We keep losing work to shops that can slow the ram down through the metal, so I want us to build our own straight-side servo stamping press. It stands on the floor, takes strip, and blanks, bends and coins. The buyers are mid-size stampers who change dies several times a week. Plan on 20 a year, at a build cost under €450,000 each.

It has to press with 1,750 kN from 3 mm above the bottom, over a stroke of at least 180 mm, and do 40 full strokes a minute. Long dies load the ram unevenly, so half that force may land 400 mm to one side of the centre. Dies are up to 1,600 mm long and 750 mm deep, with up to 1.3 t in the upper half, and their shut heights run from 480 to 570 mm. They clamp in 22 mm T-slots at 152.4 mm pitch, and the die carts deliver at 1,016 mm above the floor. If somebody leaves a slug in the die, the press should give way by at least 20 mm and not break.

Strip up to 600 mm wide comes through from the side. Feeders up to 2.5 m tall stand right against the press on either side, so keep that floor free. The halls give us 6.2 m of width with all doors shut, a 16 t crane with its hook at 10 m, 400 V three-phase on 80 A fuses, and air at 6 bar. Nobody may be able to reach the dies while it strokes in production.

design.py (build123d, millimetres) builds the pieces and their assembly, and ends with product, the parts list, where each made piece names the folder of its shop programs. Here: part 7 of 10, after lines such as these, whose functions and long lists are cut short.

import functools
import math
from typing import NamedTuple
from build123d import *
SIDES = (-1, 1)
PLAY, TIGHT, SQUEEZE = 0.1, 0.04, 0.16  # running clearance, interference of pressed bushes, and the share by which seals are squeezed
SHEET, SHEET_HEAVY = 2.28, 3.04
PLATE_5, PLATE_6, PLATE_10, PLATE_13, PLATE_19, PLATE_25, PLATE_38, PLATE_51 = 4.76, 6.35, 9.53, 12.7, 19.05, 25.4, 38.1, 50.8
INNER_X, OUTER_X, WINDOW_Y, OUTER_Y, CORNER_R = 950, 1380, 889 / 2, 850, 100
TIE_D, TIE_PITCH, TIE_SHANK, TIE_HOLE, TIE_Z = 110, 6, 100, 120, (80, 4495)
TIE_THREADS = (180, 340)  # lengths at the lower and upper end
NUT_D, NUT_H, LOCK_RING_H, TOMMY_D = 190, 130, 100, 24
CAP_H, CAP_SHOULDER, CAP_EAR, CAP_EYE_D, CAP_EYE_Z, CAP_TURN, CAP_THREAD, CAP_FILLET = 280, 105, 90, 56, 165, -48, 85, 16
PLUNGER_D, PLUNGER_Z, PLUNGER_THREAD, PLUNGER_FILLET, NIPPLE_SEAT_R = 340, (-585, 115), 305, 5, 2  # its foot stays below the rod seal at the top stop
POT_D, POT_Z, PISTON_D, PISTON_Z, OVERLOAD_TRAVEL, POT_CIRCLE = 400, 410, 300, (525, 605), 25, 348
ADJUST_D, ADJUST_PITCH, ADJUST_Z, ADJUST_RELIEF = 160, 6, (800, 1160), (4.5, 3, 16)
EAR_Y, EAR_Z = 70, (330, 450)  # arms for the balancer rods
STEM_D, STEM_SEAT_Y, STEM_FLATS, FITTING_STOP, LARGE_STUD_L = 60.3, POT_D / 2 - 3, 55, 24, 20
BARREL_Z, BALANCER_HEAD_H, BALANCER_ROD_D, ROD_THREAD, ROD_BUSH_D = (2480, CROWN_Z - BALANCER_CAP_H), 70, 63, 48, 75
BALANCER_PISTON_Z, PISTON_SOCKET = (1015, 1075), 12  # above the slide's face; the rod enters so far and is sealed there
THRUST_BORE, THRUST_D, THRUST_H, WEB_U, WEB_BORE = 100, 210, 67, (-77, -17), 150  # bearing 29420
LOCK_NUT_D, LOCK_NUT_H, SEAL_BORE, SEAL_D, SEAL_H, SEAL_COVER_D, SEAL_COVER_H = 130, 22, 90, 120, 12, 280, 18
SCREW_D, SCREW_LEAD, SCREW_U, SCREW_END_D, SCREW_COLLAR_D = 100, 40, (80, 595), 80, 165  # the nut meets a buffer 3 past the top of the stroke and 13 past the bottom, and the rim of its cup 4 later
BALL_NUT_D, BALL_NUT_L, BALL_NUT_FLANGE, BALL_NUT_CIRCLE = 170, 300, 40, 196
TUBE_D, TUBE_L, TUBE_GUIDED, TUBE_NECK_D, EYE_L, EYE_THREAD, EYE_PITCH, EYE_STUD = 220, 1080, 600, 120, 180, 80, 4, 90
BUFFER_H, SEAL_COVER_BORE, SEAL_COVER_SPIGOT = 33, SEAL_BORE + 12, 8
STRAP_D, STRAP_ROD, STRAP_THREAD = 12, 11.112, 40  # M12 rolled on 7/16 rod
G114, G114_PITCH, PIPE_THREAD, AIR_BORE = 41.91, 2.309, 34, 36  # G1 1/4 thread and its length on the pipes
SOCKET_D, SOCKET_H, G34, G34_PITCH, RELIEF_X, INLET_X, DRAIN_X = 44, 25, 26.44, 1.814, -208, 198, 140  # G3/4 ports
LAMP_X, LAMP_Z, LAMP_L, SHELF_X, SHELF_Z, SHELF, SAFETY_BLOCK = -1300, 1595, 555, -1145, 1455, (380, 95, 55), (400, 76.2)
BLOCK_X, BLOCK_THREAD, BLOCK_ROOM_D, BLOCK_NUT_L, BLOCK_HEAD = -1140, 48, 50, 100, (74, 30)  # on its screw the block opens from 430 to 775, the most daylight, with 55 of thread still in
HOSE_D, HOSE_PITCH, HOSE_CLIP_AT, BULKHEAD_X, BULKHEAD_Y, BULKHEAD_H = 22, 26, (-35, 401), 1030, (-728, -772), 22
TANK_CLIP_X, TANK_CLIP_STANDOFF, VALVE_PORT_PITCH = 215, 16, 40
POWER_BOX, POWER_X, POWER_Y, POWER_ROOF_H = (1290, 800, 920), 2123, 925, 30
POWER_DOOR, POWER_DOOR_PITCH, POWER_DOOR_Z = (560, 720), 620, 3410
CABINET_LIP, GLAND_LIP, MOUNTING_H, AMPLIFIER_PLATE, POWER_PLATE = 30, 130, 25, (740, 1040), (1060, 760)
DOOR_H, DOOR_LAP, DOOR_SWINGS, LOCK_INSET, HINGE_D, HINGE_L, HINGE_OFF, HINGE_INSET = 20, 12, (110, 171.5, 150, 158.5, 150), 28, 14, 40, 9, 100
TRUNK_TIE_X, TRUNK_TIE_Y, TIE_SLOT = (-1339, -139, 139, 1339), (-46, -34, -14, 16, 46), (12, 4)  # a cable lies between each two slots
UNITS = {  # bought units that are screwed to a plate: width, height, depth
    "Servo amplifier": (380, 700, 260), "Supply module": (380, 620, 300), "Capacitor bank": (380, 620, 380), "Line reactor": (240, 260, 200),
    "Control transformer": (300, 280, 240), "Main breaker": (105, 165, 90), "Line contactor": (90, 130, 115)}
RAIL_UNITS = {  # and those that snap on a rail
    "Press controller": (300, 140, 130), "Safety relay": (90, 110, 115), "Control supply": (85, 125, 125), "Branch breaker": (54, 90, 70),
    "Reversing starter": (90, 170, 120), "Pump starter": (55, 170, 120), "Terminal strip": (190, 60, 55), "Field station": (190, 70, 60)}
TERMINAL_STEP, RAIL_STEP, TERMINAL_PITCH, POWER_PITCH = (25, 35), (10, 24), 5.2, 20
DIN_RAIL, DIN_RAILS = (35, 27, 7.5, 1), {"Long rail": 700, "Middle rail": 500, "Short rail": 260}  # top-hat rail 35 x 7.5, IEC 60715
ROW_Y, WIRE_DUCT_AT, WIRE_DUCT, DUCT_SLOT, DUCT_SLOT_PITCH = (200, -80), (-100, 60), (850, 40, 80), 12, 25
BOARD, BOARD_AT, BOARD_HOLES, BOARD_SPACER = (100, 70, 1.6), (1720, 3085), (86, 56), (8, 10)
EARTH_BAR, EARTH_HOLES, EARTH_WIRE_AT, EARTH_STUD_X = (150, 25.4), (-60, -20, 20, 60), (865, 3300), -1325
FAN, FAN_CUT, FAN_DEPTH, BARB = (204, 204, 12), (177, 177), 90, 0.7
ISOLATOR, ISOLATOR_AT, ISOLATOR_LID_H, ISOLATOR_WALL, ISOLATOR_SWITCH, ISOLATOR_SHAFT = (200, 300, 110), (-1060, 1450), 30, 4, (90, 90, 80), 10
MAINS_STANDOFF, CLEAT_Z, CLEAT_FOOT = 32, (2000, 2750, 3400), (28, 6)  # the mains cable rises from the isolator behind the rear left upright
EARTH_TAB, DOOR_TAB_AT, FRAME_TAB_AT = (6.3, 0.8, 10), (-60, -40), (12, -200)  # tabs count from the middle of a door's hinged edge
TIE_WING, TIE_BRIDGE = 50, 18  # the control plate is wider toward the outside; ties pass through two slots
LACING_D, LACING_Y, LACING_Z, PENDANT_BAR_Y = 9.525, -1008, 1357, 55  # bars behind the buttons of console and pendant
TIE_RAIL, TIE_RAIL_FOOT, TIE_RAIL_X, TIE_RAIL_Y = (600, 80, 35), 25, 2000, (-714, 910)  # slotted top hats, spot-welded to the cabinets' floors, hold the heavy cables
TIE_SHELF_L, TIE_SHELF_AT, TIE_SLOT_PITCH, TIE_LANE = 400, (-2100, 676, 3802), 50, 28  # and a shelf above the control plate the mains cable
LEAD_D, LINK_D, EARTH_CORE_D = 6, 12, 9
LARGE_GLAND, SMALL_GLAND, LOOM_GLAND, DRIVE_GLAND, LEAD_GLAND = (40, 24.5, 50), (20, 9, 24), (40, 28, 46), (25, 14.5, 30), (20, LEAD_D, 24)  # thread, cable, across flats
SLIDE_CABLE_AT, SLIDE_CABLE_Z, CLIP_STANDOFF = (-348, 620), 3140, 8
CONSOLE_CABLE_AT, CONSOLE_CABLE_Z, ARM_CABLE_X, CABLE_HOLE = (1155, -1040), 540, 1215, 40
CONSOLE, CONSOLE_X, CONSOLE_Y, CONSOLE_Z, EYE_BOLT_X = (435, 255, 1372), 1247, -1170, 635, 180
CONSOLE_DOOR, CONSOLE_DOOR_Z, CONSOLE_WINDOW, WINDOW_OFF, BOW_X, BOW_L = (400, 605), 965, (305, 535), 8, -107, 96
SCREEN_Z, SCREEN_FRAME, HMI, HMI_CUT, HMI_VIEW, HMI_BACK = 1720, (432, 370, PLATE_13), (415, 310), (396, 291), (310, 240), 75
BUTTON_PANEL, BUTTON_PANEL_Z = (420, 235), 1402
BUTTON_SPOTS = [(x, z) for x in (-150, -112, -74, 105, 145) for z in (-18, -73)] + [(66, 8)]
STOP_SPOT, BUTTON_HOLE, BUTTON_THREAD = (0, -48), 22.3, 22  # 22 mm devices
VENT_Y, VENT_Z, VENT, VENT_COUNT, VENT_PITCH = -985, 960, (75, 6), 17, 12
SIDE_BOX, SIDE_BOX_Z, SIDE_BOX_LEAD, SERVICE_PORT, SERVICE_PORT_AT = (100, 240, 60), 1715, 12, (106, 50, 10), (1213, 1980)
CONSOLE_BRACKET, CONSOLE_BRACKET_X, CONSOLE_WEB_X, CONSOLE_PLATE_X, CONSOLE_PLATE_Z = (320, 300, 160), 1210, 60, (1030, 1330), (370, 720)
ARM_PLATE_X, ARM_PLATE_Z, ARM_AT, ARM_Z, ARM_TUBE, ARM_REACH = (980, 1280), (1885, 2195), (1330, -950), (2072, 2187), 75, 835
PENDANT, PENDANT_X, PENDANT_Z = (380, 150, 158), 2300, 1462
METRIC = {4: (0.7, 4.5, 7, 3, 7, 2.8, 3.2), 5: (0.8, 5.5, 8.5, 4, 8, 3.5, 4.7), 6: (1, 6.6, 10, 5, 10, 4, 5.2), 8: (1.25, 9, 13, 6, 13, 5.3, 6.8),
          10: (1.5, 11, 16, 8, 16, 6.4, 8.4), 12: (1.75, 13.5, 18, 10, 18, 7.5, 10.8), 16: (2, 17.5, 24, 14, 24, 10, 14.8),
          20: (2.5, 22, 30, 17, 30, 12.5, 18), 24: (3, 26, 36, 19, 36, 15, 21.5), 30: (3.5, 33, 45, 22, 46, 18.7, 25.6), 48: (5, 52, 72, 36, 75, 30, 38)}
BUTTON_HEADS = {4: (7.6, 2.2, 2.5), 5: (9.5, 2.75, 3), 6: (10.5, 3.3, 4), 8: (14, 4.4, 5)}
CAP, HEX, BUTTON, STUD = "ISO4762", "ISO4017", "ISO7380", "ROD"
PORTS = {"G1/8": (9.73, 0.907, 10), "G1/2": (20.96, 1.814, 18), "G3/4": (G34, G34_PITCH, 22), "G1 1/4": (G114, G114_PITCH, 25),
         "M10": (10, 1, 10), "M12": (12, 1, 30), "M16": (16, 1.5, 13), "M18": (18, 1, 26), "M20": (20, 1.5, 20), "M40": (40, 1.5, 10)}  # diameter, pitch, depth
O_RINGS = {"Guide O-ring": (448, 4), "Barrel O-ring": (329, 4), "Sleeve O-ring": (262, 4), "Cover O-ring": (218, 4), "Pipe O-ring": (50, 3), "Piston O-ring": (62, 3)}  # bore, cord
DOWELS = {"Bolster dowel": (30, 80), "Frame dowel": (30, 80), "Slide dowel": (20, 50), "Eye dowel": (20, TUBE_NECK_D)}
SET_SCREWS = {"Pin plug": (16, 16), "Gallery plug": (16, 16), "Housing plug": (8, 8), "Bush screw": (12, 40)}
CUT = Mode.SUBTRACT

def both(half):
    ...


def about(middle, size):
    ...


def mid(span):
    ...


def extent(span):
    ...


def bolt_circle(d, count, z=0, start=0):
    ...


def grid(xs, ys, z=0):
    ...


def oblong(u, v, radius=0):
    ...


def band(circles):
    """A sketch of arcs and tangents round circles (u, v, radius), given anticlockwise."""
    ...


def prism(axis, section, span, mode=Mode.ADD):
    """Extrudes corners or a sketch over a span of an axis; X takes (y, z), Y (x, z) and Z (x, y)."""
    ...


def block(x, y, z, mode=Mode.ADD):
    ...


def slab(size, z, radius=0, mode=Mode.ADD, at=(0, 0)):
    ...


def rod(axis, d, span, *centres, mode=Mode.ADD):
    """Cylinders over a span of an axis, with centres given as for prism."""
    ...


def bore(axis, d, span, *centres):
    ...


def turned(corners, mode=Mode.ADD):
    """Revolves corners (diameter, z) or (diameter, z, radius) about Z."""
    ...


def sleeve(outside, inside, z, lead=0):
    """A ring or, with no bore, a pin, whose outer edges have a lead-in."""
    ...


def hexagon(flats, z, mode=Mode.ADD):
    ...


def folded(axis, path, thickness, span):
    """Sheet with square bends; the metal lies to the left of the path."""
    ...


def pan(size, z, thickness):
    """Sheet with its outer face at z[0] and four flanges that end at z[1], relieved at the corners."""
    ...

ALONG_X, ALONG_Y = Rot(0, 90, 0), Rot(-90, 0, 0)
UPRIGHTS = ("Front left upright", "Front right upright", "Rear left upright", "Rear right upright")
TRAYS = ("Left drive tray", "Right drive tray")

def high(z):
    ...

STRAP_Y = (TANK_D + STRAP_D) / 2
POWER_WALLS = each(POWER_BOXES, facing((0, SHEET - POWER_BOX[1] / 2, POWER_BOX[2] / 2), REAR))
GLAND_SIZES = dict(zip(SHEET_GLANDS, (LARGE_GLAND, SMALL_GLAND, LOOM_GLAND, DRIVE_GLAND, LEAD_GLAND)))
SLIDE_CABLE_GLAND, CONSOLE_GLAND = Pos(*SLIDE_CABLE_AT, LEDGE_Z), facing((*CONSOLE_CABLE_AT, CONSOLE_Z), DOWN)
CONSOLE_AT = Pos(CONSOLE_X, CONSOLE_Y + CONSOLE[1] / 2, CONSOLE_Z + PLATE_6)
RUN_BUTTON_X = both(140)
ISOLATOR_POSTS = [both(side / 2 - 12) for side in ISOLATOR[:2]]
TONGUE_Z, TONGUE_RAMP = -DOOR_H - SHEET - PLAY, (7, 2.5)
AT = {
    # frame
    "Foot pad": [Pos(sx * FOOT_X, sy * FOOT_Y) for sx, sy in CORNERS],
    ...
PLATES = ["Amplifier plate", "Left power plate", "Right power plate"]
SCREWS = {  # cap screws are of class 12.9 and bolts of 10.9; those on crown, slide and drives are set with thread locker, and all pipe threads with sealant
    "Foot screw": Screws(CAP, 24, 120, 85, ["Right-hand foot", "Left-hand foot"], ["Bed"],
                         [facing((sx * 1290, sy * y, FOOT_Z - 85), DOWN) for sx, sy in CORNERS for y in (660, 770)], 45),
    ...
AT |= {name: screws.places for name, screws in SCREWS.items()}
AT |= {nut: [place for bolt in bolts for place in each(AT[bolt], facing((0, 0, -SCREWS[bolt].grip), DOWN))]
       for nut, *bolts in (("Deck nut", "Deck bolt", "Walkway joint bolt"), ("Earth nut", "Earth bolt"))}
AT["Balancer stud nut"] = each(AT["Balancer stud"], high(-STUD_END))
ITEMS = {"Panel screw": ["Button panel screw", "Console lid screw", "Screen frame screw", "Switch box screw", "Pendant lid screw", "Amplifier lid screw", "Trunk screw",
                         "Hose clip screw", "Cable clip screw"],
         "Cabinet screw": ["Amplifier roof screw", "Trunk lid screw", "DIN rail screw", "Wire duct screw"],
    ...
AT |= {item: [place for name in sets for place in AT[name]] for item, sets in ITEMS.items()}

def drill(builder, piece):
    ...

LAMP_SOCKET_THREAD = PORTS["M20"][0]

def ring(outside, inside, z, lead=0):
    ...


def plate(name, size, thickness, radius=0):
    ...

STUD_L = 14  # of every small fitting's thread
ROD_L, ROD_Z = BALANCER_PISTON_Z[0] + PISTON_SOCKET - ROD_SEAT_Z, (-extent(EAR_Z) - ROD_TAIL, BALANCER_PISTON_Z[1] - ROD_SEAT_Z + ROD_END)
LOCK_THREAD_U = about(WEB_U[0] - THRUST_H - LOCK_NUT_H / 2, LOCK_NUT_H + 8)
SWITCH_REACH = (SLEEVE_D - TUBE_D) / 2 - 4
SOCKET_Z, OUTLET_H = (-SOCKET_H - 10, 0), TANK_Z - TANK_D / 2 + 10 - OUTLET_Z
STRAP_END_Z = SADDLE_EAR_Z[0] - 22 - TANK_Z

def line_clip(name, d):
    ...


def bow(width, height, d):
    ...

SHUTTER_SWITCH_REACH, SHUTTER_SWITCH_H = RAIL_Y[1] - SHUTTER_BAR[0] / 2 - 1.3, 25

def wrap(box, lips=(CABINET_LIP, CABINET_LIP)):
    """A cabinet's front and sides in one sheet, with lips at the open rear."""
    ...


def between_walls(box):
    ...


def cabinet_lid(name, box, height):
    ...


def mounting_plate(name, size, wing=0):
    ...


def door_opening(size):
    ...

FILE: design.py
def make_power_door_frame():
    with BuildPart() as frame:
        slab((POWER_BOX[0] - 4 * SHEET, POWER_BOX[2]), (0, SHEET))
        for x in both(POWER_DOOR_PITCH / 2):
            slab(door_opening(POWER_DOOR), (0, SHEET), 6, CUT, (x, POWER_DOOR_Z - AT["Power door frame"][0].position.Z))
    return frame.part


def make_left_power_plate():
    return mounting_plate("Left power plate", POWER_PLATE, TIE_WING)


def make_right_power_plate():
    return mounting_plate("Right power plate", POWER_PLATE)


def tie_slots(length):
    with GridLocations(TIE_SLOT_PITCH, TIE_LANE, length // TIE_SLOT_PITCH - 1, 3):
        Box(*TIE_SLOT, 2 * SHEET, mode=CUT)


def make_tie_rail():
    half, foot = TIE_RAIL[1] / 2, SHEET - TIE_RAIL[2]
    with BuildPart() as rail:
        folded("X", [(half + TIE_RAIL_FOOT, foot), (half, foot), (half, 0), (-half, 0), (-half, foot), (-half - TIE_RAIL_FOOT, foot)], SHEET, both(TIE_RAIL[0] / 2))
        tie_slots(TIE_RAIL[0])
    return rail.part


def make_tie_shelf():
    back = POWER_WALLS[0].position.Y + SHEET - TIE_SHELF_AT[1]
    with BuildPart() as shelf:
        folded("X", [(TIE_RAIL[1] / 2, 0), (back, 0), (back, TIE_RAIL[2])], SHEET, both(TIE_SHELF_L / 2))
        tie_slots(TIE_SHELF_L)
    return shelf.part


def door_leaf(size):
    pan(size, (DOOR_H, 0), SHEET)
    bore("Z", BUTTON_HOLE, (0, DOOR_H), (LOCK_INSET - size[0] / 2, 0))


def make_power_door():
    with BuildPart() as door:
        door_leaf(POWER_DOOR)
    return door.part

SEAL_FOOT_Z, SEAL_LIP, SEAL_LIP_SLANT, SEAL_LIP_BEND = (10, DOOR_H - SHEET), 1.5, 20, 1


def door_seal(size):
    """A foot that is stuck into the door, and a slanted lip that the frame bends aside."""
    outer = [side - 5 * SHEET for side in size]
    with BuildPart() as seal:
        for inset, mode in ((0, Mode.ADD), (SEAL_LIP, CUT)):
            with BuildSketch(Plane.XY.offset(SEAL_FOOT_Z[0])):
                RectangleRounded(*[side - 2 * inset for side in outer], 10 - inset)
            extrude(amount=-SEAL_FOOT_Z[0] - SEAL_LIP_BEND, taper=SEAL_LIP_SLANT, mode=mode)
        slab(outer, SEAL_FOOT_Z, 10)
        slab(door_opening(size), SEAL_FOOT_Z, 4, CUT)
    return seal.part


def make_power_door_seal():
    return door_seal(POWER_DOOR)


def make_console_door_seal():
    return door_seal(CONSOLE_DOOR)


def make_hinge_pin_half():
    with BuildPart() as half:
        rod("Y", HINGE_D, (-HINGE_L, 0))
        rod("Y", HINGE_D / 2 - PLAY, (0, 24))
        block(both(2), (-HINGE_L, -2), (-HINGE_OFF, 0))
    return half.part


def make_hinge_socket_half():
    with BuildPart() as half:
        rod("Y", HINGE_D, (0, HINGE_L))
        block((-HINGE_OFF, 0), (2, HINGE_L), both(2))
        bore("Y", HINGE_D / 2, (0, 26))
    return half.part


def make_lock_body():
    with BuildPart() as body:
        turned([(12, -16), (BUTTON_THREAD, -16), (BUTTON_THREAD, 0), (28, 0), (26, 4), (12, 4)])
    return body.part


def make_lock_insert():
    with BuildPart() as insert:
        rod("Z", 12 - PLAY, (TONGUE_Z, 4))
        rod("Z", 20, (4, 14))
        bore("Z", 15, (7, 14))  # only the key reaches the bit
        rod("Z", 5, (7, 13))
        slab((2, 9), (7, 13))
        drill(insert, "Lock insert")
    return insert.part


def make_lock_tongue():
    with BuildPart() as tongue:
        prism("Z", band([(0, 0, 10), (-22, 0, 10)]), (-4, 0))
        top = tongue.faces().sort_by(Axis.Z)[-1]
        chamfer(top.edges(), *TONGUE_RAMP, reference=top)  # draws the door onto its seal
        rod("Z", 14, (-4, 0))
        drill(tongue, "Lock tongue")
    return tongue.part


def make_panel_nut():
    with BuildPart() as nut:
        sleeve(29, BUTTON_THREAD, (-6, 0))
        bore("Z", 3, (-6, 0), *bolt_circle(29, 6))
    return nut.part


# ---------------------------------------------------------------- electrics

def electrical_unit(name):
    width, height, depth = UNITS[name]
    with BuildPart() as unit:
        slab((width, height + 48), (0, 3), 4)
        slab((width, height), (3, depth), 4)
        for y in both(height / 2):
            block(both(width / 2 - 12), about(y, 2 * TERMINAL_STEP[0]), (depth - TERMINAL_STEP[1], depth), CUT)  # terminal steps
        if name == "Main breaker":
            slab((12, 45), (depth, depth + 25), 4)  # toggle
        if name == "Capacitor bank":
            slab((300, 440), (depth - 40, depth), 4, CUT)
            with Locations(*grid((-105, -45, 45, 105), [-140])):
                block(both(20), both(60), (depth - 40, depth - 2))  # fuses in both poles of each outlet
            slab((260, 140), (depth - 40, depth - 2), 4, at=(0, 130))  # resistor, which takes the link under 60 V in 32 s
            slab((80, 80), (depth - 40, depth - 2), 4, at=(70, -10))  # its contactor, closed while the mains are off
            rod("Z", 22, (depth - 40, depth - 25), (-70, -10))  # charge indicator
        drill(unit, name)
    return unit.part


GLAND_NECK = 10


def gland(size):
    d, cable, flats = size
    with BuildPart() as body:
        turned([(0, -GLAND_NECK), (d, -GLAND_NECK), (d, 0), (flats - 2, 0), (flats - 2, flats, d / 5), (0, flats)])
        for z in ((0, 5), (flats / 3, 2 * flats / 3)):
            hexagon(flats, z)
        bore("Z", cable, (-GLAND_NECK, flats))
    return body.part


def gland_nut(size):
    with BuildPart() as nut:
        hexagon(size[2], (-5, 0))
        bore("Z", size[0], (-5, 0))
    return nut.part


def saddle_clip(name, d, standoff):
    half = d / 2 + 3
    with BuildPart() as clip:
        slab((14, d + 33), (0, 2), 3)
        prism("X", [(-half, 0), (half, 0), (half, standoff + half, half - 0.5), (-half, standoff + half, half - 0.5)], both(7))
        bore("X", d, both(7), (0, standoff))
        drill(clip, name)
    return clip.part


def make_cable_clip():
    return saddle_clip("Cable clip", SMALL_GLAND[1], CLIP_STANDOFF)


def make_tank_hose_clip():
    return saddle_clip("Tank hose clip", HOSE_D, TANK_CLIP_STANDOFF)


def make_lead_clip():
    return line_clip("Lead clip", LEAD_D)


def din_rail(name):
    width, base, height, thickness = DIN_RAIL
    half = [(base / 2, 0), (base / 2, height - thickness), (width / 2, height - thickness), (width / 2, height), (base / 2 - thickness, height), (base / 2 - thickness, thickness)]
    with BuildPart() as rail:
        prism("X", half + [(-y, z) for y, z in half[::-1]], both(DIN_RAILS[name] / 2))
        drill(rail, name)
    return rail.part


def rail_unit(name):
    (width, height, depth), (rail, base, rail_h, lip) = RAIL_UNITS[name], DIN_RAIL
    across = both(width / 2)
    latch = [(rail / 2 + 0.5, 0), (rail / 2 - BARB, 2.5), (rail / 2 - BARB, rail_h - lip), (rail / 2, rail_h - lip), (rail / 2, rail_h)]
    with BuildPart() as unit:
        slab((width, height), (0.5, depth), 1)
        prism("X", latch + [(-y, z) for y, z in latch[::-1]], across, CUT)
        for side in SIDES:
            for slit in (rail / 2 - 0.5, rail / 2 + 2.5):
                block(across, about(side * slit, 1), (rail_h - lip if slit < rail / 2 else 0, 24), CUT)  # frees the latches
            block(across, about(side * height / 2, 2 * RAIL_STEP[0]), (depth - RAIL_STEP[1], depth), CUT)  # terminal steps
    return unit.part


def filter_frame():
    """A louvred frame whose skirt snaps behind the wall."""
    skirt = [side - 0.2 for side in FAN_CUT]
    slab(FAN, (0, FAN[2]), 6)
    slab(skirt, (-24, 0))
    for side in SIDES:
        edge = side * skirt[1] / 2
        prism("X", [(edge, -SHEET), (edge + side * (BARB + PLAY), -SHEET), (edge, -SHEET - 4)], both(15))
        for x in both(15.5):
            block(about(x, 1), (edge - side * 2, edge), (-20, 0), CUT)
        block(both(16), (edge - side * 2, edge), (-1, 0), CUT)
    slab([side - 4 for side in skirt], (-22, 4), 0, CUT)
    with GridLocations(0, 20, 1, 8):
        block(both(80), both(6), (4, FAN[2]), CUT)


def make_outlet_filter():
    with BuildPart() as outlet:
        filter_frame()
        slab((150, 150), (-24, 0), 10, CUT)
    return outlet.part


def make_filter_fan():
    with BuildPart() as fan:
        filter_frame()
        rod("Z", 162, (-FAN_DEPTH, -22))
        bore("Z", 150, (-FAN_DEPTH, 0))
        rod("Z", 70, (-FAN_DEPTH, -40))  # motor
        with PolarLocations(0, 5):
            block((30, 78), both(2), (-FAN_DEPTH, 10 - FAN_DEPTH))  # struts
            with Locations(Pos(52, 0, -58) * Rot(35, 0, 0)):
                Box(40, 40, 2)  # blades
    return fan.part


def make_wire_duct():
    length, width, height = WIRE_DUCT
    with BuildPart() as duct:
        slab(WIRE_DUCT, (0, height))
        slab((length, width - 4), (2, height), 0, CUT)
        with GridLocations(DUCT_SLOT_PITCH, 0, length // DUCT_SLOT_PITCH - 1, 1):
            block(both(DUCT_SLOT / 2), both(width / 2), (10, height), CUT)
        drill(duct, "Wire duct")
    return duct.part


def isolator_half(height, room):
    """A cast box that is hollow over a span of its height, with a post in each corner."""
    slab(ISOLATOR, (0, height), 12)
    slab([side - 2 * ISOLATOR_WALL for side in ISOLATOR], room, 8, CUT)
    rod("Z", 20, room, *grid(*ISOLATOR_POSTS))


def make_isolator_case():
    with BuildPart() as case:
        isolator_half(ISOLATOR[2], (ISOLATOR_WALL, ISOLATOR[2]))
        for side in SIDES:
            block(both(MAINS_STANDOFF), (side * ISOLATOR[1] / 2, side * (ISOLATOR[1] / 2 - GLAND_NECK)), (0, 2 * MAINS_STANDOFF))
        slab(ISOLATOR_SWITCH, (0, ISOLATOR_SWITCH[2]), 4)
        bore("Z", ISOLATOR_SHAFT + PLAY, (ISOLATOR_SWITCH[2] - 20, ISOLATOR_SWITCH[2]))
        drill(case, "Isolator case")
    return case.part


PADLOCK_CIRCLE, PADLOCK_D, HANDLE_DIAL = 64, 9, (84, 12)


def make_isolator_lid():
    top = ISOLATOR_LID_H + HANDLE_DIAL[1]
    with BuildPart() as lid:
        isolator_half(ISOLATOR_LID_H, (0, ISOLATOR_LID_H - ISOLATOR_WALL))
        rod("Z", PADLOCK_CIRCLE - 2 * PADLOCK_D, (ISOLATOR_LID_H, top))
        rod("Z", HANDLE_DIAL[0], (top - 3, top))
        bore("Z", ISOLATOR_SHAFT + PLAY, (0, top))
        bore("Z", PADLOCK_D, (ISOLATOR_LID_H, top), (-PADLOCK_CIRCLE / 2, 0))  # meets the handle's eye when it is off
        drill(lid, "Isolator lid")
    return lid.part


def make_isolator_handle():
    seat = HANDLE_DIAL[1] + PLAY
    with BuildPart() as handle:
        rod("Z", ISOLATOR_SHAFT, (ISOLATOR_SWITCH[2] - 15 - ISOLATOR[2] - ISOLATOR_LID_H, seat))
        sleeve(HANDLE_DIAL[0], 0, (seat, seat + 5), 1)
        prism("Z", band([(0, -50, 7), (0, 14, 10)]), (seat, seat + 32))
        bore("Z", PADLOCK_D, (seat, seat + 5), (0, PADLOCK_CIRCLE / 2))
    return handle.part


def make_mains_cleat():
    half, top = LARGE_GLAND[1] / 2 + 5, MAINS_STANDOFF + LARGE_GLAND[1] / 2 + 5
    with BuildPart() as cleat:
        prism("Z", oblong(both(12), (-CLEAT_FOOT[0] - 12, 0), 5), (0, CLEAT_FOOT[1]))
        prism("X", [(-half, 0), (half, 0), (half, top, half - 0.5), (-half, top, half - 0.5)], both(12))
        bore("X", LARGE_GLAND[1], both(12), (0, MAINS_STANDOFF))
        drill(cleat, "Mains cleat")
    return cleat.part


def make_earth_tab():
    width, thickness, height = EARTH_TAB
    with BuildPart() as tab:
        folded("X", [(-thickness / 2, height), (-thickness / 2, 0), (height, 0)], thickness, both(width / 2))
    return tab.part


def make_earth_bar():
    return plate("Earth bar", EARTH_BAR, PLATE_6)


def make_load_board():
    return plate("Load board", BOARD, BOARD[2], 3)


def make_board_spacer():
    return ring(BOARD_SPACER[0], 4.3, (0, BOARD_SPACER[1]))


# ---------------------------------------------------------------- console and pendant

def make_console_plate():
    with BuildPart() as piece:
        add(plate("Console plate", (extent(CONSOLE_PLATE_X), extent(CONSOLE_PLATE_Z)), PLATE_13, 8))
        bore("Z", CABLE_HOLE, (0, PLATE_13), (CONSOLE_CABLE_AT[0] - mid(CONSOLE_PLATE_X), CONSOLE_CABLE_Z - mid(CONSOLE_PLATE_Z)))
    return piece.part


def make_console_bracket():
    width, depth, height = CONSOLE_BRACKET
    with BuildPart() as bracket:
        folded("Y", [(CONSOLE_WEB_X, PLATE_6 - height), (CONSOLE_WEB_X, 0), (-width / 2, 0)], PLATE_6, both(depth / 2))
        bore("Z", CABLE_HOLE, (-PLATE_6, 0), tuple(CONSOLE_GLAND.position - AT["Console bracket"][0].position))
        drill(bracket, "Console bracket")
    return bracket.part


def make_console_bracket_sole():
    with BuildPart() as sole:
        block((-CONSOLE_BRACKET[0] / 2, CONSOLE_WEB_X), both(CONSOLE_BRACKET[1] / 2), (0, PLATE_6))
        for x, y, d in ((-75, -45, 50), (-120, 0, 30), (0, 60, 20), (-115, 95, 20)):
            bore("Z", d, (0, PLATE_6), (x, y))  # cable holes
    return sole.part


def make_console_bracket_end():
    return plate("Console bracket end", CONSOLE_BRACKET[::2], PLATE_6, 4)


def make_console_floor():
    return plate("Console floor", CONSOLE, PLATE_6, 2 * SHEET)


def make_lacing_bar():
    return ring(LACING_D, 0, between_walls(CONSOLE))


def make_console_shell():
    base, front = CONSOLE_AT.position, about(-CONSOLE[1] / 2, 4 * SHEET)
    with BuildPart() as shell:
        wrap(CONSOLE)
        for size, z in ((HMI_CUT, SCREEN_Z), ([side - 42 for side in BUTTON_PANEL], BUTTON_PANEL_Z), (door_opening(CONSOLE_DOOR), CONSOLE_DOOR_Z)):
            block(both(size[0] / 2), front, about(z - base.Z, size[1]), CUT)
        with Locations(*[(-CONSOLE[0] / 2, VENT_Y - base.Y, VENT_Z - base.Z + VENT_PITCH * (k - VENT_COUNT // 2)) for k in range(VENT_COUNT)]):
            Box(4 * SHEET, *VENT, mode=CUT)
        bore("X", 12, (0, CONSOLE[0]), (CONSOLE_Y + SIDE_BOX[2] - SIDE_BOX_LEAD - base.Y, SIDE_BOX_Z - base.Z))
        block(about(SERVICE_PORT_AT[0] - base.X, 70), front, about(SERVICE_PORT_AT[1] - base.Z, 30), CUT)
        drill(shell, "Console shell")
    return shell.part


def make_console_roof():
    return plate("Console roof", CONSOLE, PLATE_6, 2 * SHEET)


def make_console_lid():
    return cabinet_lid("Console lid", CONSOLE, CONSOLE[2])


def make_console_eye_bolt():
    with BuildPart() as bolt:
        turned([(0, -17), (10, -17), (10, 0), (25, 0), (25, 3.5), (6, 8), (0, 8)])
        with Locations(high(22.5) * ALONG_Y):
            Torus(17.5, 4.9)
    return bolt.part


def make_console_door():
    with BuildPart() as door:
        door_leaf(CONSOLE_DOOR)
        slab(CONSOLE_WINDOW, (0, DOOR_H), 5, CUT, (WINDOW_OFF, 0))
    return door.part


def make_console_window():
    with BuildPart() as pane:
        slab([side + 20 for side in CONSOLE_WINDOW], (-4, 0), 3)
        drill(pane, "Console window")
    return pane.part


def make_window_handle():
    with BuildPart() as handle:
        add(bow(BOW_L, 32, 10), rotation=(0, 0, 90))
        drill(handle, "Window handle")
    return handle.part


def make_screen_frame():
    with BuildPart() as frame:
        slab(SCREEN_FRAME, (0, SCREEN_FRAME[2]), 6)
        slab(HMI_CUT, (0, SCREEN_FRAME[2]), 0, CUT)
        drill(frame, "Screen frame")
    return frame.part


def make_touch_panel_housing():
    with BuildPart() as housing:
        slab(HMI, (0, 6), 4)
        slab([side - 1 for side in HMI_CUT], (-HMI_BACK, 0))
        slab(HMI_VIEW, (4.5, 6), 0, CUT)
        drill(housing, "Touch panel housing")
    return housing.part


def make_touch_panel_screen():
    with BuildPart() as screen:
        slab([side - 0.2 for side in HMI_VIEW], (4.5, 5.7))
    return screen.part


def make_touch_panel_clamp():
    with BuildPart() as clamp:
        folded("X", [(-24, -2), (10, -2), (10, HMI_BACK - SCREEN_FRAME[2] - SHEET)], 2, both(12))
        drill(clamp, "Touch panel clamp")
    return clamp.part


def make_service_port():
    with BuildPart() as port:
        slab(SERVICE_PORT, (0, 3), 5)
        slab((SERVICE_PORT[0] - 24, SERVICE_PORT[1] - 4), (3, SERVICE_PORT[2]), 6)  # flap
        drill(port, "Service port")
    return port.part


def make_button_panel():
    with BuildPart() as panel:
        slab(BUTTON_PANEL, (0, SHEET), 4)
        bore("Z", BUTTON_HOLE, (0, SHEET), STOP_SPOT, *BUTTON_SPOTS)
        drill(panel, "Button panel")
    return panel.part


BUTTON_NECK, CONTACTS_BACK, STOP_TRAVEL = 18, 52, 5


def make_push_button():
    with BuildPart() as button:
        turned([(0, -BUTTON_NECK), (BUTTON_THREAD, -BUTTON_NECK), (BUTTON_THREAD, 0), (29.5, 0), (29.5, 9), (25, 11), (23, 11), (22, 10), (0, 10)])
    return button.part


def make_stop_button_body():
    with BuildPart() as body:
        turned([(0, -BUTTON_NECK), (BUTTON_THREAD, -BUTTON_NECK), (BUTTON_THREAD, 0), (78, 0), (78, 1.5), (30, 1.5), (30, 15), (18, 15), (18, 2), (0, 2)])
    return body.part


def make_stop_button_head():
    with BuildPart() as head:
        turned([(0, 2 + STOP_TRAVEL), (18 - PLAY, 2 + STOP_TRAVEL), (18 - PLAY, 15 + STOP_TRAVEL), (60, 15 + STOP_TRAVEL, 1.5), (60, 39, 12), (0, 39)])
    return head.part


def make_contact_block():
    with BuildPart() as contacts:
        slab((30, 40), (-CONTACTS_BACK, -12), 2)
        rod("Z", 29, (-12, -SHEET))  # its captive ring nut
        bore("Z", BUTTON_THREAD, (-BUTTON_NECK, 0))
    return contacts.part


def make_clamp_switch_box():
    with BuildPart() as box:
        slab(SIDE_BOX, (0, SIDE_BOX[2]), 5)
        rod("Z", 24, (SIDE_BOX[2], SIDE_BOX[2] + 10), *grid(both(18), (85, 45, 0, -45)), (18, -90))
        drill(box, "Clamp switch box")
    return box.part


ARM_HUB_D, ARM_PIN_D, ARM_EAR = 110, 40, 75
ARM_WALL, ARM_STUB, ARM_WAY_Z, ARM_BORE = 10, 25, about(extent(ARM_Z) / 2, 35), 36  # the way for the pendant's cable


def make_arm_wall_joint():
    wall, height = -OUTER_Y - ARM_AT[1], extent(ARM_Z)
    with BuildPart() as joint:
        prism("Y", oblong([x - ARM_AT[0] for x in ARM_PLATE_X], [z - ARM_Z[0] for z in ARM_PLATE_Z], 8), (wall - 14, wall))
        prism("Z", oblong((-170, ARM_EAR), (-ARM_EAR, wall - 14), 12), (-7, height + 28))
        for y in range(-55, 70, 30):
            block((-178, -170), about(y, 12), (-7, height + 28))  # ribs
        bore("Z", ARM_HUB_D + 2, (0, height + PLAY))
        block((-ARM_TUBE / 2, ARM_EAR), (-ARM_EAR, ARM_TUBE / 2), (0, height + PLAY), CUT)  # its walls stop the swing
        for z in ((0, ARM_STUB), (height - ARM_STUB, height + PLAY)):
            rod("Z", ARM_PIN_D - PLAY, z)
        prism("Z", band([(ARM_CABLE_X - ARM_AT[0], wall, 25), (ARM_CABLE_X - ARM_AT[0], 35, 25), (-30, 22, 22)]), ARM_WAY_Z, CUT)
        drill(joint, "Arm wall joint")
    return joint.part


def make_pendant_arm():
    half, foot_z = ARM_TUBE / 2, PENDANT_Z + PENDANT[2] + PLATE_5 - ARM_Z[0]
    with BuildPart() as arm:
        rod("Z", ARM_HUB_D, (0, extent(ARM_Z)))
        prism("Y", [(0, 0), (ARM_REACH - half, 0, 15), (ARM_REACH - half, foot_z), (ARM_REACH + half, foot_z), (ARM_REACH + half, extent(ARM_Z), 45), (0, extent(ARM_Z))], both(half))
        slab((ARM_TUBE + 10, ARM_TUBE + 10), (-62, -20), 8, at=(ARM_REACH, 0))  # elbow's collar
        slab((110, 110), (foot_z, foot_z + 125), 25, at=(ARM_REACH, 0))  # coupling
        bore("Z", ARM_PIN_D, (0, extent(ARM_Z)))
        room, room_z = both(half - ARM_WALL), (ARM_STUB, extent(ARM_Z) - ARM_STUB)
        bore("Z", ARM_HUB_D - 2 * ARM_WALL, room_z)
        prism("Z", [(0, 0), (-ARM_TUBE, ARM_HUB_D + 20), (-ARM_TUBE, -ARM_HUB_D - 20)], ARM_WAY_Z, CUT)
        block((0, ARM_REACH), room, room_z, CUT)
        block(about(ARM_REACH, extent(room)), room, (foot_z + 30, room_z[1]), CUT)
        bore("Z", ARM_BORE, (foot_z, 0), (ARM_REACH, 0))
        drill(arm, "Pendant arm")
    return arm.part


def make_pendant_shell():
    with BuildPart() as shell:
        wrap(PENDANT)
        bore("Y", BUTTON_HOLE, (-PENDANT[1], 0), *grid((0, *RUN_BUTTON_X), [PENDANT[2] / 2]))
        drill(shell, "Pendant shell")
    return shell.part


def make_pendant_lacing_bar():
    return ring(LACING_D, 0, between_walls(PENDANT))


def make_pendant_roof():
    with BuildPart() as roof:
        add(plate("Pendant roof", PENDANT, PLATE_5, 2 * SHEET))
        bore("Z", ARM_BORE, (0, PLATE_5), (ARM_AT[0] + ARM_REACH - PENDANT_X, 0))
    return roof.part


def make_pendant_floor():
    return plate("Pendant floor", PENDANT, SHEET, 2 * SHEET)


def make_pendant_lid():
    return cabinet_lid("Pendant lid", PENDANT, PENDANT[2])


# ---------------------------------------------------------------- standard fasteners

@functools.cache
def standard_screw(standard, d, length):
    pitch, clearance, head, key, flats, bolt_head, nut = METRIC[d]
    with BuildPart() as screw:
        turned([(0, -length), (d - 1.2, -length), (d, 0.6 - length), (d, 0), (0, 0)])
        if standard == HEX:
            hexagon(flats, (0, bolt_head))
        elif standard == CAP:
            turned([(0, 0), (head, 0), (head, 0.9 * d), (head - 0.18 * d, d), (0, d)])
            hexagon(key, (0.45 * d, d), CUT)
        elif standard == BUTTON:
            head, height, key = BUTTON_HEADS[d]
            turned([(0, 0), (head, 0), (head, 0.2 * height), (0.75 * head, 0.7 * height), (0.45 * head, height), (0, height)])
            hexagon(key, (0.4 * height, height), CUT)
    return screw.part


def screws_of(name):
    return SCREWS[ITEMS.get(name, [name])[0]]


def make_screw(name):
    return standard_screw(*screws_of(name)[:3])


def make_dowel(name):
    d, length = DOWELS[name]
    return ring(d, 0, (0, length), d / 10)


def make_set_screw(name):
    d, length = SET_SCREWS[name]
    with BuildPart() as screw:
        turned([(0, -length), (d - 1.2, -length), (d, 0.6 - length), (d, 0), (0, 0)])
        hexagon(d / 2, (-0.4 * d, 0), CUT)
    return screw.part


def make_o_ring(name):
    inside, cord = O_RINGS[name]
    with BuildPart() as seal:
        Torus((inside + cord) / 2, cord / 2)
    return seal.part


def make_nut(d):
    with BuildPart() as nut:
        hexagon(METRIC[d][4], (0, METRIC[d][6]))
        bore("Z", d, (0, METRIC[d][6]))
    return nut.part


# ---------------------------------------------------------------- parts list

CREAM, YELLOW, ORANGE, BLACK, GREY, DARK = "#dcd9c0 paint", "#f0b90b paint", "#ef5a1c paint", "#1b1b1e paint", "#cfd0cc paint", "#4a4744 paint"
STEEL, BLACKENED, ZINC, BRONZE, RUBBER = "steel", "blackened steel", "zinc steel", "bronze", "black rubber"
IRON, DUCTILE, MILD, SHEET_STEEL, C45, ALLOY = "cast iron GJL-300", "ductile iron GJS-600", "mild steel S235", "steel DC01", "steel C45", "alloy steel 42CrMo4"

MADE = [  # material, finish, pieces
    (IRON, CREAM, ["Right-hand foot", "Left-hand foot", *UPRIGHTS, "Plunger guide", "Slide", "Tank saddle"]),
    (IRON, BLACK, ["Brake drum"]),
    (DUCTILE, CREAM, ["Bed", "Crown", "Drive bracket", "Bearing housing"]),
    ("aluminium 7075-T6", "#1b1b1e anodised aluminium", ["Screw pulley"]),
    ("cast steel", CREAM, ["Triangular link", "Lower link"]),
    (ALLOY, STEEL, ["Tie rod", "Plunger", "Pivot pin", "Link pin", "Drive pin", "Trunnion pin", "Adjusting screw", "Adjusting pinion", "Overload cylinder",
                    "Overload piston", "Overload stem", "Push tube", "Rod eye"]),
    (C45, STEEL, ["Locating ring", "Gib", "Stop ring", "Adjusting wheel", "Idler", "Idler pin", "Balancer piston", "Buffer cup", "Buffer washer"]),
    (C45, "chrome", ["Balancer rod"]),
    (C45, CREAM, ["Tie nut", "Tie lock ring", "Lifting cap", "Guide sleeve"]),
    (C45, BLACKENED, ["Bolster", "Motor pulley", "Brake shoe", "Keeper", "Block screw"]),
    (C45, YELLOW, ["Slide plate"]),
    ("bronze CuSn12", BRONZE, ["Guide bush", "Pivot bush", "Link bush", "Eye bush", "Trunnion bush", "Sleeve bush", "Idler bush", "Balancer bush", "Thrust ring", "Slide liner"]),
    (MILD, CREAM, ["Crown lid", "Pivot cover", "Pivot retainer", "Splash shield", "Port cover", "Point cap", "Gear cover", "Seal cover", "Scale bracket",
                   "Balancer cap", "Balancer barrel", "Balancer head",
                   "Motor plate", "Motor shelf", "Motor gusset", "Tank strap", "Pipe flange", "Left air pipe", "Right air pipe", "Port flange",
                   "Shutter rail", "Curtain cheek", "Rear sill", "Sill rib", "Block shelf", *TRAYS, "Tray end plate", "Cabinet sill", "Outrigger", "Amplifier base",
                   "Left deck", "Right deck", "Deck bearer", "Walkway", "Walkway rib", "Trunk cradle", "Cabinet stay", "Cross duct", "Lacing bar", "Pendant lacing bar", "Tie rail", "Tie shelf",
                   "Console plate", "Console bracket", "Console bracket sole", "Console bracket end", "Console floor", "Console roof", "Pendant roof"]),
    (MILD, CREAM, ["Tank shell", "Tank socket", "Tank outlet"]),
    (MILD, BLACK, ["Brake plate", "Brake bracket", "Air inlet pipe"]),
    (MILD, DARK, ["Valve bracket"]),
    (MILD, ZINC, ["Motor shim", "Cord hook", "Overload pipe", "Drain spout", "Pulley washer", "Pulley flange", "Outer flange"]),
    ("stainless steel 304", STEEL, ["Liner shim"]),
    (MILD, YELLOW, ["Shutter bar", "Shutter stile", "Hand rail", "Knee rail"]),
    (MILD, GREY, ["Shutter handle"]),
    (MILD, ORANGE, ["Curtain guard"]),
    (SHEET_STEEL, CREAM, ["Slide cover", "Shutter lintel", "Side cover", "Bed cover", "Tray hatch", "Stop plate", "Amplifier roof", "Amplifier lid", "Power roof", "Cable trunk", "Trunk lid",
                          "Left amplifier shell", "Right amplifier shell", "Left power shell", "Right power shell",
                          "Power door frame", "Power door", "Console shell", "Console lid", "Console door", "Button panel", "Pendant shell", "Pendant floor", "Pendant lid"]),
    (SHEET_STEEL, YELLOW, ["Shutter panel", "Shutter sill"]),
    ("galvanised steel DX51D", ZINC, PLATES),
    ("copper ETP", "copper", ["Earth bar"]),
    ("FR4", "green plastic", ["Load board"]),
    ("aluminium 5052-H32", BLACK, ["Rating plate"]),
    ("aluminium 6061-T6", BLACK, ["Screen frame", "Safety block"]),
    ("aluminium 6061-T6", CREAM, ["Drip tray"]),
]

BOUGHT = [  # what is ordered, material, and the finish and grams of each of its parts
    ("anti-vibration pad 332 x 392 x 35, NBR", "rubber", {"Foot pad": (RUBBER, 5500)}),
    ("rod seal 340 x 360 x 15, NBR", "rubber", {"Plunger seal": (RUBBER, 190)}),
    ("piston seal 300 x 280 x 12, NBR", "rubber", {"Overload seal": (RUBBER, 130)}),
    ("piston seal 320 x 300 x 12, NBR", "rubber", {"Balancer piston seal": (RUBBER, 140)}),
    ("rod seal 63 x 75 x 10, NBR", "rubber", {"Balancer rod seal": (RUBBER, 15)}),
    ("guide tape 9.5 x 2.5, bronze-filled PTFE, cut from the roll", "PTFE", {"Guide tape": ("#5a4a3c plastic", 75)}),
    ("spherical washer with conical seat, DIN 6319 C 50 and D 56", "steel", {"Rod washer": (BLACKENED, 1000)}),
    ("needle roller bearing NK 90/25, 90 x 110 x 25", "steel", {"Needle bearing": (STEEL, 450)}),
    ("radial shaft seal 90 x 120 x 12, NBR", "rubber", {"Shaft seal": (RUBBER, 90)}),
    ("ring buffer 97 x 140 x 25, PU 90 Shore A", "rubber", {"Screw buffer": (RUBBER, 240)}),
    ("timing belt 1848-14M-55", "rubber", {"Timing belt": (RUBBER, 820)}),
    ("parallel key 32 x 18 x 56", "steel", {"Wheel key": (STEEL, 220)}),
    ("parallel key 12 x 8 x 56", "steel", {"Pinion key": (STEEL, 40)}),
    ("helical-bevel brake gear motor 400 V 1500 W, 24 rpm, 590 N m, flange 250, with geared cam limit switch", "steel", {"Adjusting motor case": (DARK, 56000), "Adjusting motor shaft": (STEEL, 1400)}),
    ("air-driven overload pump with two dump valves of size 32, tank of 7.5 litres and pressure switch, 153 bar", "steel", {"Overload pump": (DARK, 27000)}),
    ("sealed absolute linear scale, 440 measuring length, 5 V 1 W", "aluminium", {"Scale housing": ("aluminium", 1800), "Scale head": (BLACK, 250)}),
    ("spherical roller thrust bearing 29420, 100 x 210 x 67", "steel", {"Thrust bearing housing ring": (STEEL, 3200), "Thrust bearing shaft ring": (STEEL, 6800)}),
    ("high-load ball screw 100 x 40 with flanged nut", "steel", {"Ball screw": (STEEL, 66000), "Ball nut": (STEEL, 39000)}),
    ("self-locking bearing nut M100 x 2", "steel", {"Bearing lock nut": (BLACKENED, 900)}),
    ("double-cone locking rings, shaft 80, hub 120, 5200 N m", "steel", {"Screw locking ring": (STEEL, 1300)}),
    ("double-cone locking rings, shaft 60, hub 90, 2470 N m", "steel", {"Motor locking ring": (STEEL, 750)}),
    ("AC servo motor 400 V 50 kW, 85 A, 320 N m, 1500 rpm, with absolute encoder and fan", "steel", {"Servo motor case": (BLACK, 190000), "Servo motor shaft": (STEEL, 8000)}),
    ("moulded brake lining 78 x 138 x 8, with a hole of 18", "bakelite", {"Brake lining": ("#5a4a3c plastic", 170)}),
    ("spring-applied brake actuator, air released, 15 kN", "steel", {"Brake chamber": (GREY, 11000), "Brake chamber rod": (ZINC, 380)}),
    ("monitored double safety valve G1/2, 24 V 22 W", "aluminium", {"Brake valve": (BLACK, 3900)}),
    ("twin hose clamp 22", "PP", {"Hose clamp": ("#dcd9c0 plastic", 90)}),
    ("bulkhead hose fitting G3/4", "steel", {"Bulkhead fitting": (ZINC, 170)}),
    ("panel socket M12, four poles", "brass", {"Lamp socket": ("chrome", 40)}),
    ("service port with flap, USB", "ABS", {"Service port": ("#e8e6d8 plastic", 60)}),
    ("dished end for 12 inch pipe, wall 6.35", MILD, {"Tank end": (CREAM, 6300)}),
    ("safety relief valve G3/4, 9 bar", "brass", {"Relief valve": (STEEL, 1400)}),
    ("check valve G3/4 with solenoid release 24 V 8 W and hose tail", "brass", {"Tank inlet": (ZINC, 900)}),
    ("drain ball valve G3/4", "brass", {"Drain cock": ("brass", 400)}),
    ("proportional air regulator G3/4, relieving and back-flowing, with gauge and pressure output, 24 V 3 W", "aluminium", {"Balancer regulator": (BLACK, 1600)}),
    ("double solenoid valve 24 V 8 W on sub-base", "aluminium", {"Die clamp valve": (DARK, 1500)}),
    ("air blow-off manifold with three valves 24 V 6 W", "aluminium", {"Air outlet manifold": (DARK, 2600)}),
    ("circulating lubrication unit 400 V 400 W, 25 litre tank", "steel", {"Lubrication unit": (DARK, 38000)}),
    ("canister 20 litres, with vented cap and hose tail", "HDPE", {"Waste can": ("white plastic", 1200)}),
    ("progressive oil divider, eight outlets G1/8, with cycle switch", "steel", {"Oil divider": (ZINC, 5200)}),
    ("lockable air service unit G3/4: check valve, dump valve, filter, regulator, soft start 24 V 3 W, pressure switch", "aluminium", {"Air service unit": (GREY, 3400)}),
    ("air distributor block G3/4 with three G1/4 outlets", "aluminium", {"Air distributor": (BLACK, 3200)}),
    ("quick coupling G1/2, self-sealing", "brass", {"Clamp coupling": ("brass", 160)}),
    ("straight compression fitting G1 1/4 for 42.4 pipe, 250 bar", "steel", {"Pipe fitting": (ZINC, 720)}),
    ("straight hose adapter G1/8", "steel", {"Oil adapter": (ZINC, 18)}),
    ("straight hose adapter G3/4", "steel", {"Drain adapter": (ZINC, 110)}),
    ("sealing ring DIN 7603 A, 42 x 49 x 2", "copper", {"Stem washer": ("copper", 9)}),
    ("short cone-head lubricator M10 x 1", "steel", {"Grease nipple": (ZINC, 7)}),
    ("breather G3/4", "aluminium", {"Breather": ("aluminium", 130)}),
    ("filter silencer G1 1/4", "aluminium", {"Balancer silencer": ("aluminium", 300)}),
    ("wiper seal 220 x 240 x 15, NBR, metal cased", "rubber", {"Tube wiper": (RUBBER, 170)}),
    ("inductive proximity switch M18 x 1 with lock nut, 24 V", "brass", {"Limit switch": ("chrome", 75)}),
    ("bolt-on strain sensor, 350 ohm bridge, 10 V", "steel", {"Load gauge": (STEEL, 330)}),
    ("cable gland M20 x 1.5 for 6 to 10", "brass", {"Oil gland": ("chrome", 40)}),
    ("cable gland M20 x 1.5 for 10 to 14", "brass", {"Air gland": ("chrome", 40)}),
    ("hose clip 8 with foot", "PA6", {"Oil clip": ("black plastic", 4)}),
    ("hose clip 12 with foot", "PA6", {"Air clip": ("black plastic", 5)}),
    ("spring balancer with foot and fall arrest, 450 to 550 N, 1 m of rope with hook", "steel", {"Spring reel": (GREY, 9000)}),
    ("index plunger M16 x 1.5, pin 8", "steel", {"Shutter latch body": (BLACKENED, 30), "Shutter latch pin": ("black plastic", 25)}),
    ("solenoid guard lock with monitored bolt 12, spring locked, 24 V 8 W to release, holds 2000 N", "steel", {"Guard lock case": ("#d0201c paint", 950), "Guard lock bolt": (STEEL, 55)}),
    ("safety light curtain, 600 high, 14 resolution, 24 V 5 W", "aluminium", {"Light curtain": (BLACK, 900)}),  # senders and receivers are alike
    ("safety light curtain, 1050 high, 14 resolution, 24 V 7 W", "aluminium", {"Rear light curtain": (BLACK, 1500)}),
    ("LED tube lamp 24 V 15 W", "PC", {"Die lamp": ("#e8c21a plastic", 600)}),
    ("servo amplifier 600 V DC, 100 A, 270 A for 3 s", "steel", {"Servo amplifier": (DARK, 52000)}),
    ("regenerative supply module 400 V, 50 kVA", "steel", {"Supply module": (DARK, 46000)}),
    ("link capacitor bank 700 V DC, 200 mF, with two fused outlets of 90 A, discharge contactor, 68 ohm resistor and charge indicator", "steel", {"Capacitor bank": (GREY, 95000)}),
    ("control transformer 400 V to 230 V, 3 kVA", "steel", {"Control transformer": (DARK, 38000)}),
    ("moulded-case breaker 400 V 80 A, set to 72 A, three poles", "PA6", {"Main breaker": ("black plastic", 1900)}),
    ("enclosed main switch 400 V 100 A, three poles and earth terminal, with padlockable handle", "aluminium",
     {"Isolator case": (GREY, 2600), "Isolator lid": (YELLOW, 1000), "Isolator handle": ("#d0201c plastic", 120)}),
    ("one-bolt cable cleat for 23 to 26", "PA6", {"Mains cleat": ("black plastic", 35)}),
    ("weld-on earthing tab 6.3 x 0.8", MILD, {"Earth tab": ("copper", 0.8)}),
    ("two-axis motion controller 24 V 40 W", "steel", {"Press controller": (GREY, 3800)}),
    ("fail-safe reversing starter 400 V, 7 A, with overload trip set to 3.3 A and two safe inputs, coils 24 V", "PA6", {"Reversing starter": ("grey plastic", 1100)}),
    ("cable gland M40 x 1.5 with lock nut", "brass", {"Large gland": ("chrome", 220), "Large gland nut": ("chrome", 30)}),
    ("cable gland M20 x 1.5 with lock nut", "brass", {"Small gland": ("chrome", 40), "Small gland nut": ("chrome", 6)}),
    ("cable gland M20 x 1.5 for 4 to 8 with lock nut", "brass", {"Lead gland": ("chrome", 40), "Lead gland nut": ("chrome", 6)}),
    ("conduit gland M40 x 1.5 with lock nut", "brass", {"Loom gland": ("chrome", 120), "Loom gland nut": ("chrome", 14)}),
    ("cable gland M25 x 1.5 with four-hole insert and lock nut", "brass", {"Drive gland": ("chrome", 70), "Drive gland nut": ("chrome", 9)}),
    ("cable clip 6 with foot", "PA6", {"Lead clip": ("black plastic", 3)}),
    ("power contactor 400 V 95 A with mirror contact, coil 24 V 15 W", "PA6", {"Line contactor": ("grey plastic", 1700)}),
    ("three-phase line reactor 400 V 80 A, 0.4 mH", "steel", {"Line reactor": (DARK, 27000)}),
    ("miniature circuit breaker 400 V 10 A, three poles", "PA6", {"Branch breaker": ("grey plastic", 360)}),
    ("rail power supply 230 V to 24 V, 20 A, with five outputs, each fused electronically at 10 A or less", "aluminium", {"Control supply": ("aluminium", 1300)}),
    ("configurable safety relay 24 V 6 W, for stop, two-hand and curtain circuits", "PA6", {"Safety relay": ("#e8c21a plastic", 450)}),
    ("motor starter with short-circuit and overload trip, 400 V 1.2 A, coil 24 V", "PA6", {"Pump starter": ("grey plastic", 700)}),
    ("strip of 36 spring terminals 2.5 mm2 with end clamps", "PA6", {"Terminal strip": ("grey plastic", 320)}),
    ("fieldbus station with safe inputs and through terminals, 24 V 5 W", "PA6", {"Field station": ("grey plastic", 650)}),
    ("top-hat rail 35 x 7.5, 700 long", "steel", {"Long rail": (ZINC, 250)}),
    ("top-hat rail 35 x 7.5, 500 long", "steel", {"Middle rail": (ZINC, 180)}),
    ("top-hat rail 35 x 7.5, 260 long", "steel", {"Short rail": (ZINC, 95)}),
    ("slotted wiring duct 40 x 80, 850 long", "PVC", {"Wire duct": ("grey plastic", 330)}),
    ("plain spacer 8 x 4.3 x 10", "PA6", {"Board spacer": ("white plastic", 0.4)}),
    ("snap-in filter fan 204 x 204, 24 V 19 W, 180 m3/h", "ABS", {"Filter fan": ("#cfd0cc plastic", 900)}),
    ("snap-in outlet filter 204 x 204", "ABS", {"Outlet filter": ("#cfd0cc plastic", 320)}),
    ("lip sealing frame 549 x 709, EPDM", "rubber", {"Power door seal": (RUBBER, 190)}),
    ("lip sealing frame 389 x 594, EPDM", "rubber", {"Console door seal": (RUBBER, 150)}),
    ("coded safety switch M12 x 1 with lock nut, two outputs, 24 V", "brass", {"Shutter switch": ("chrome", 35)}),
    ("coded tag 20 x 36 x 19, bonded on", "PA6", {"Shutter tag": ("black plastic", 15)}),
    ("panel socket M12 with bridging plug", "brass", {"Block socket": ("chrome", 40), "Block plug": ("#d0201c plastic", 20)}),
    ("saddle clip 22", "steel", {"Tank hose clip": (ZINC, 35)}),
    ("saddle clip 9", "PA6", {"Cable clip": ("black plastic", 3)}),
    ("self-closing safety gate for an opening of 600, with spring hinge that opens 90 degrees", "steel", {"Gate hinge": (YELLOW, 1400), "Gate": (YELLOW, 3300)}),
    ("weld-on hinge 80 x 14", MILD, {"Hinge pin half": (CREAM, 58), "Hinge socket half": (CREAM, 43)}),
    ("quarter-turn lock M22 for a double-bit key", "zinc", {"Lock body": ("chrome", 40), "Lock insert": ("chrome", 38)}),
    ("quarter-turn lock tongue 32", "steel", {"Lock tongue": (ZINC, 22)}),
    ("panel nut M22 x 1.5", "zinc", {"Lock nut": (ZINC, 10)}),
    ("eye bolt M10", "steel", {"Console eye bolt": (ZINC, 100)}),
    ("smoked polycarbonate pane 325 x 555 x 4", "PC", {"Console window": ("#2c2524 plastic", 860)}),

    ("bow handle 96, M4", "steel", {"Window handle": ("chrome", 85)}),
    ("15 inch 4:3 touch panel with four rear clamps, 24 V 24 W", "ABS",
     {"Touch panel housing": ("#6b6c72 plastic", 4700), "Touch panel screen": ("#454756 plastic", 275), "Touch panel clamp": ("black plastic", 8)}),
    ("flush push button 22 mm, momentary, 1 NO + 1 NC", "PA6",
     {"Push button": ("black plastic", 15), "Push button contacts": ("grey plastic", 33)}),
    ("emergency stop button 22 mm, 60 mm head, twist release, 2 NC", "PA6",
     {"Stop button body": ("#e6d37a plastic", 35), "Stop button head": ("#d0201c plastic", 30), "Stop button contacts": ("grey plastic", 33)}),
    ("switch station with nine keys, 24 V", "aluminium", {"Clamp switch box": (GREY, 1300)}),
    ("support arm with wall joint, elbow and coupling", "aluminium", {"Arm wall joint": (GREY, 8500), "Pendant arm": (GREY, 9500)}),
]


def thread(male, d, pitch, z, at=(0, 0)):
    return {"male": male, "d": d, "pitch": pitch, "from": [*at, z[0]], "to": [*at, z[1]]}


PANEL_THREAD = (BUTTON_THREAD, 1.5)
THREADS = {  # besides the tapped holes of SCREWS and HOLES
    "Tie rod": [thread(True, TIE_D, TIE_PITCH, z) for z in ((0, TIE_THREADS[0]), (extent(TIE_Z) - TIE_THREADS[1], extent(TIE_Z)))],
    "Tie nut": [thread(False, TIE_D, TIE_PITCH, (0, NUT_H))],
    "Tie lock ring": [thread(False, TIE_D, TIE_PITCH, (0, LOCK_RING_H))],
    "Lifting cap": [thread(False, TIE_D, TIE_PITCH, (0, CAP_THREAD - 2.5 * TIE_PITCH))],
    "Adjusting screw": [thread(True, ADJUST_D, ADJUST_PITCH, (ADJUST_Z[0] + 2.5 * ADJUST_PITCH - PISTON_Z[1], ADJUST_Z[1] - PISTON_Z[1]))],
    "Plunger": [thread(False, ADJUST_D, ADJUST_PITCH, (PLUNGER_Z[0], PLUNGER_Z[0] + PLUNGER_THREAD))],
    "Balancer rod": [thread(True, ROD_THREAD, METRIC[ROD_THREAD][0], z) for z in ((ROD_Z[0], 15 - extent(EAR_Z)), (ROD_L + 2.5 * METRIC[ROD_THREAD][0], ROD_Z[1]))],
    "Balancer piston": [thread(False, ROD_THREAD, METRIC[ROD_THREAD][0], (PISTON_SOCKET, extent(BALANCER_PISTON_Z)))],
    "Ball screw": [thread(True, THRUST_BORE, 2, LOCK_THREAD_U), thread(True, SCREW_D, SCREW_LEAD, (SCREW_U[0] + BUFFER_H, SCREW_U[1]))],
    "Ball nut": [thread(False, SCREW_D, SCREW_LEAD, (0, BALL_NUT_L))],
    "Bearing lock nut": [thread(False, THRUST_BORE, 2, (0, LOCK_NUT_H))],
    "Push tube": [thread(False, EYE_THREAD, EYE_PITCH, (TUBE_L, TUBE_L - EYE_STUD))],
    "Rod eye": [thread(True, EYE_THREAD, EYE_PITCH, (-2.5 * EYE_PITCH, -EYE_STUD))],
    "Block screw": [thread(True, BLOCK_THREAD, METRIC[BLOCK_THREAD][0], (-2.5 * METRIC[BLOCK_THREAD][0], -SAFETY_BLOCK[0]))],
    "Tank strap": [thread(True, STRAP_D, METRIC[STRAP_D][0], (STRAP_END_Z, STRAP_END_Z + STRAP_THREAD), (0, y)) for y in both(STRAP_Y)],
    "Tank socket": [thread(False, G34, G34_PITCH, SOCKET_Z)],
    **{name: [thread(True, G34, G34_PITCH, (0, -STUD_L))] for name in ("Relief valve", "Tank inlet", "Drain cock", "Bulkhead fitting", "Breather", "Drain adapter")},
    "Oil adapter": [thread(True, *PORTS["G1/8"][:2], (0, -STUD_L / 2))],
    **{name: [thread(True, *PORTS["M20"][:2], (0, -GLAND_NECK))] for name in ("Oil gland", "Air gland")},
    "Clamp coupling": [thread(True, *PORTS["G1/2"][:2], (0, -STUD_L))],
    **{name: [thread(True, G114, G114_PITCH, (0, -LARGE_STUD_L))] for name in ("Overload stem", "Pipe fitting", "Balancer silencer")},
    "Grease nipple": [thread(True, *PORTS["M10"][:2], (0, -5.5))],
    "Limit switch": [thread(True, *PORTS["M18"][:2], (0, -SWITCH_REACH))],
    **{name: [thread(True, size[0], 1.5, (0, -GLAND_NECK))] for name, size in GLAND_SIZES.items()},
    **{f"{name} nut": [thread(False, size[0], 1.5, (0, -5))] for name, size in GLAND_SIZES.items()},
    **{name: [thread(True, LAMP_SOCKET_THREAD, 1.5, (0, -10))] for name in ("Lamp socket", "Block socket")},
    "Shutter switch": [thread(True, *PORTS["M12"][:2], (0, -SHUTTER_SWITCH_REACH))],
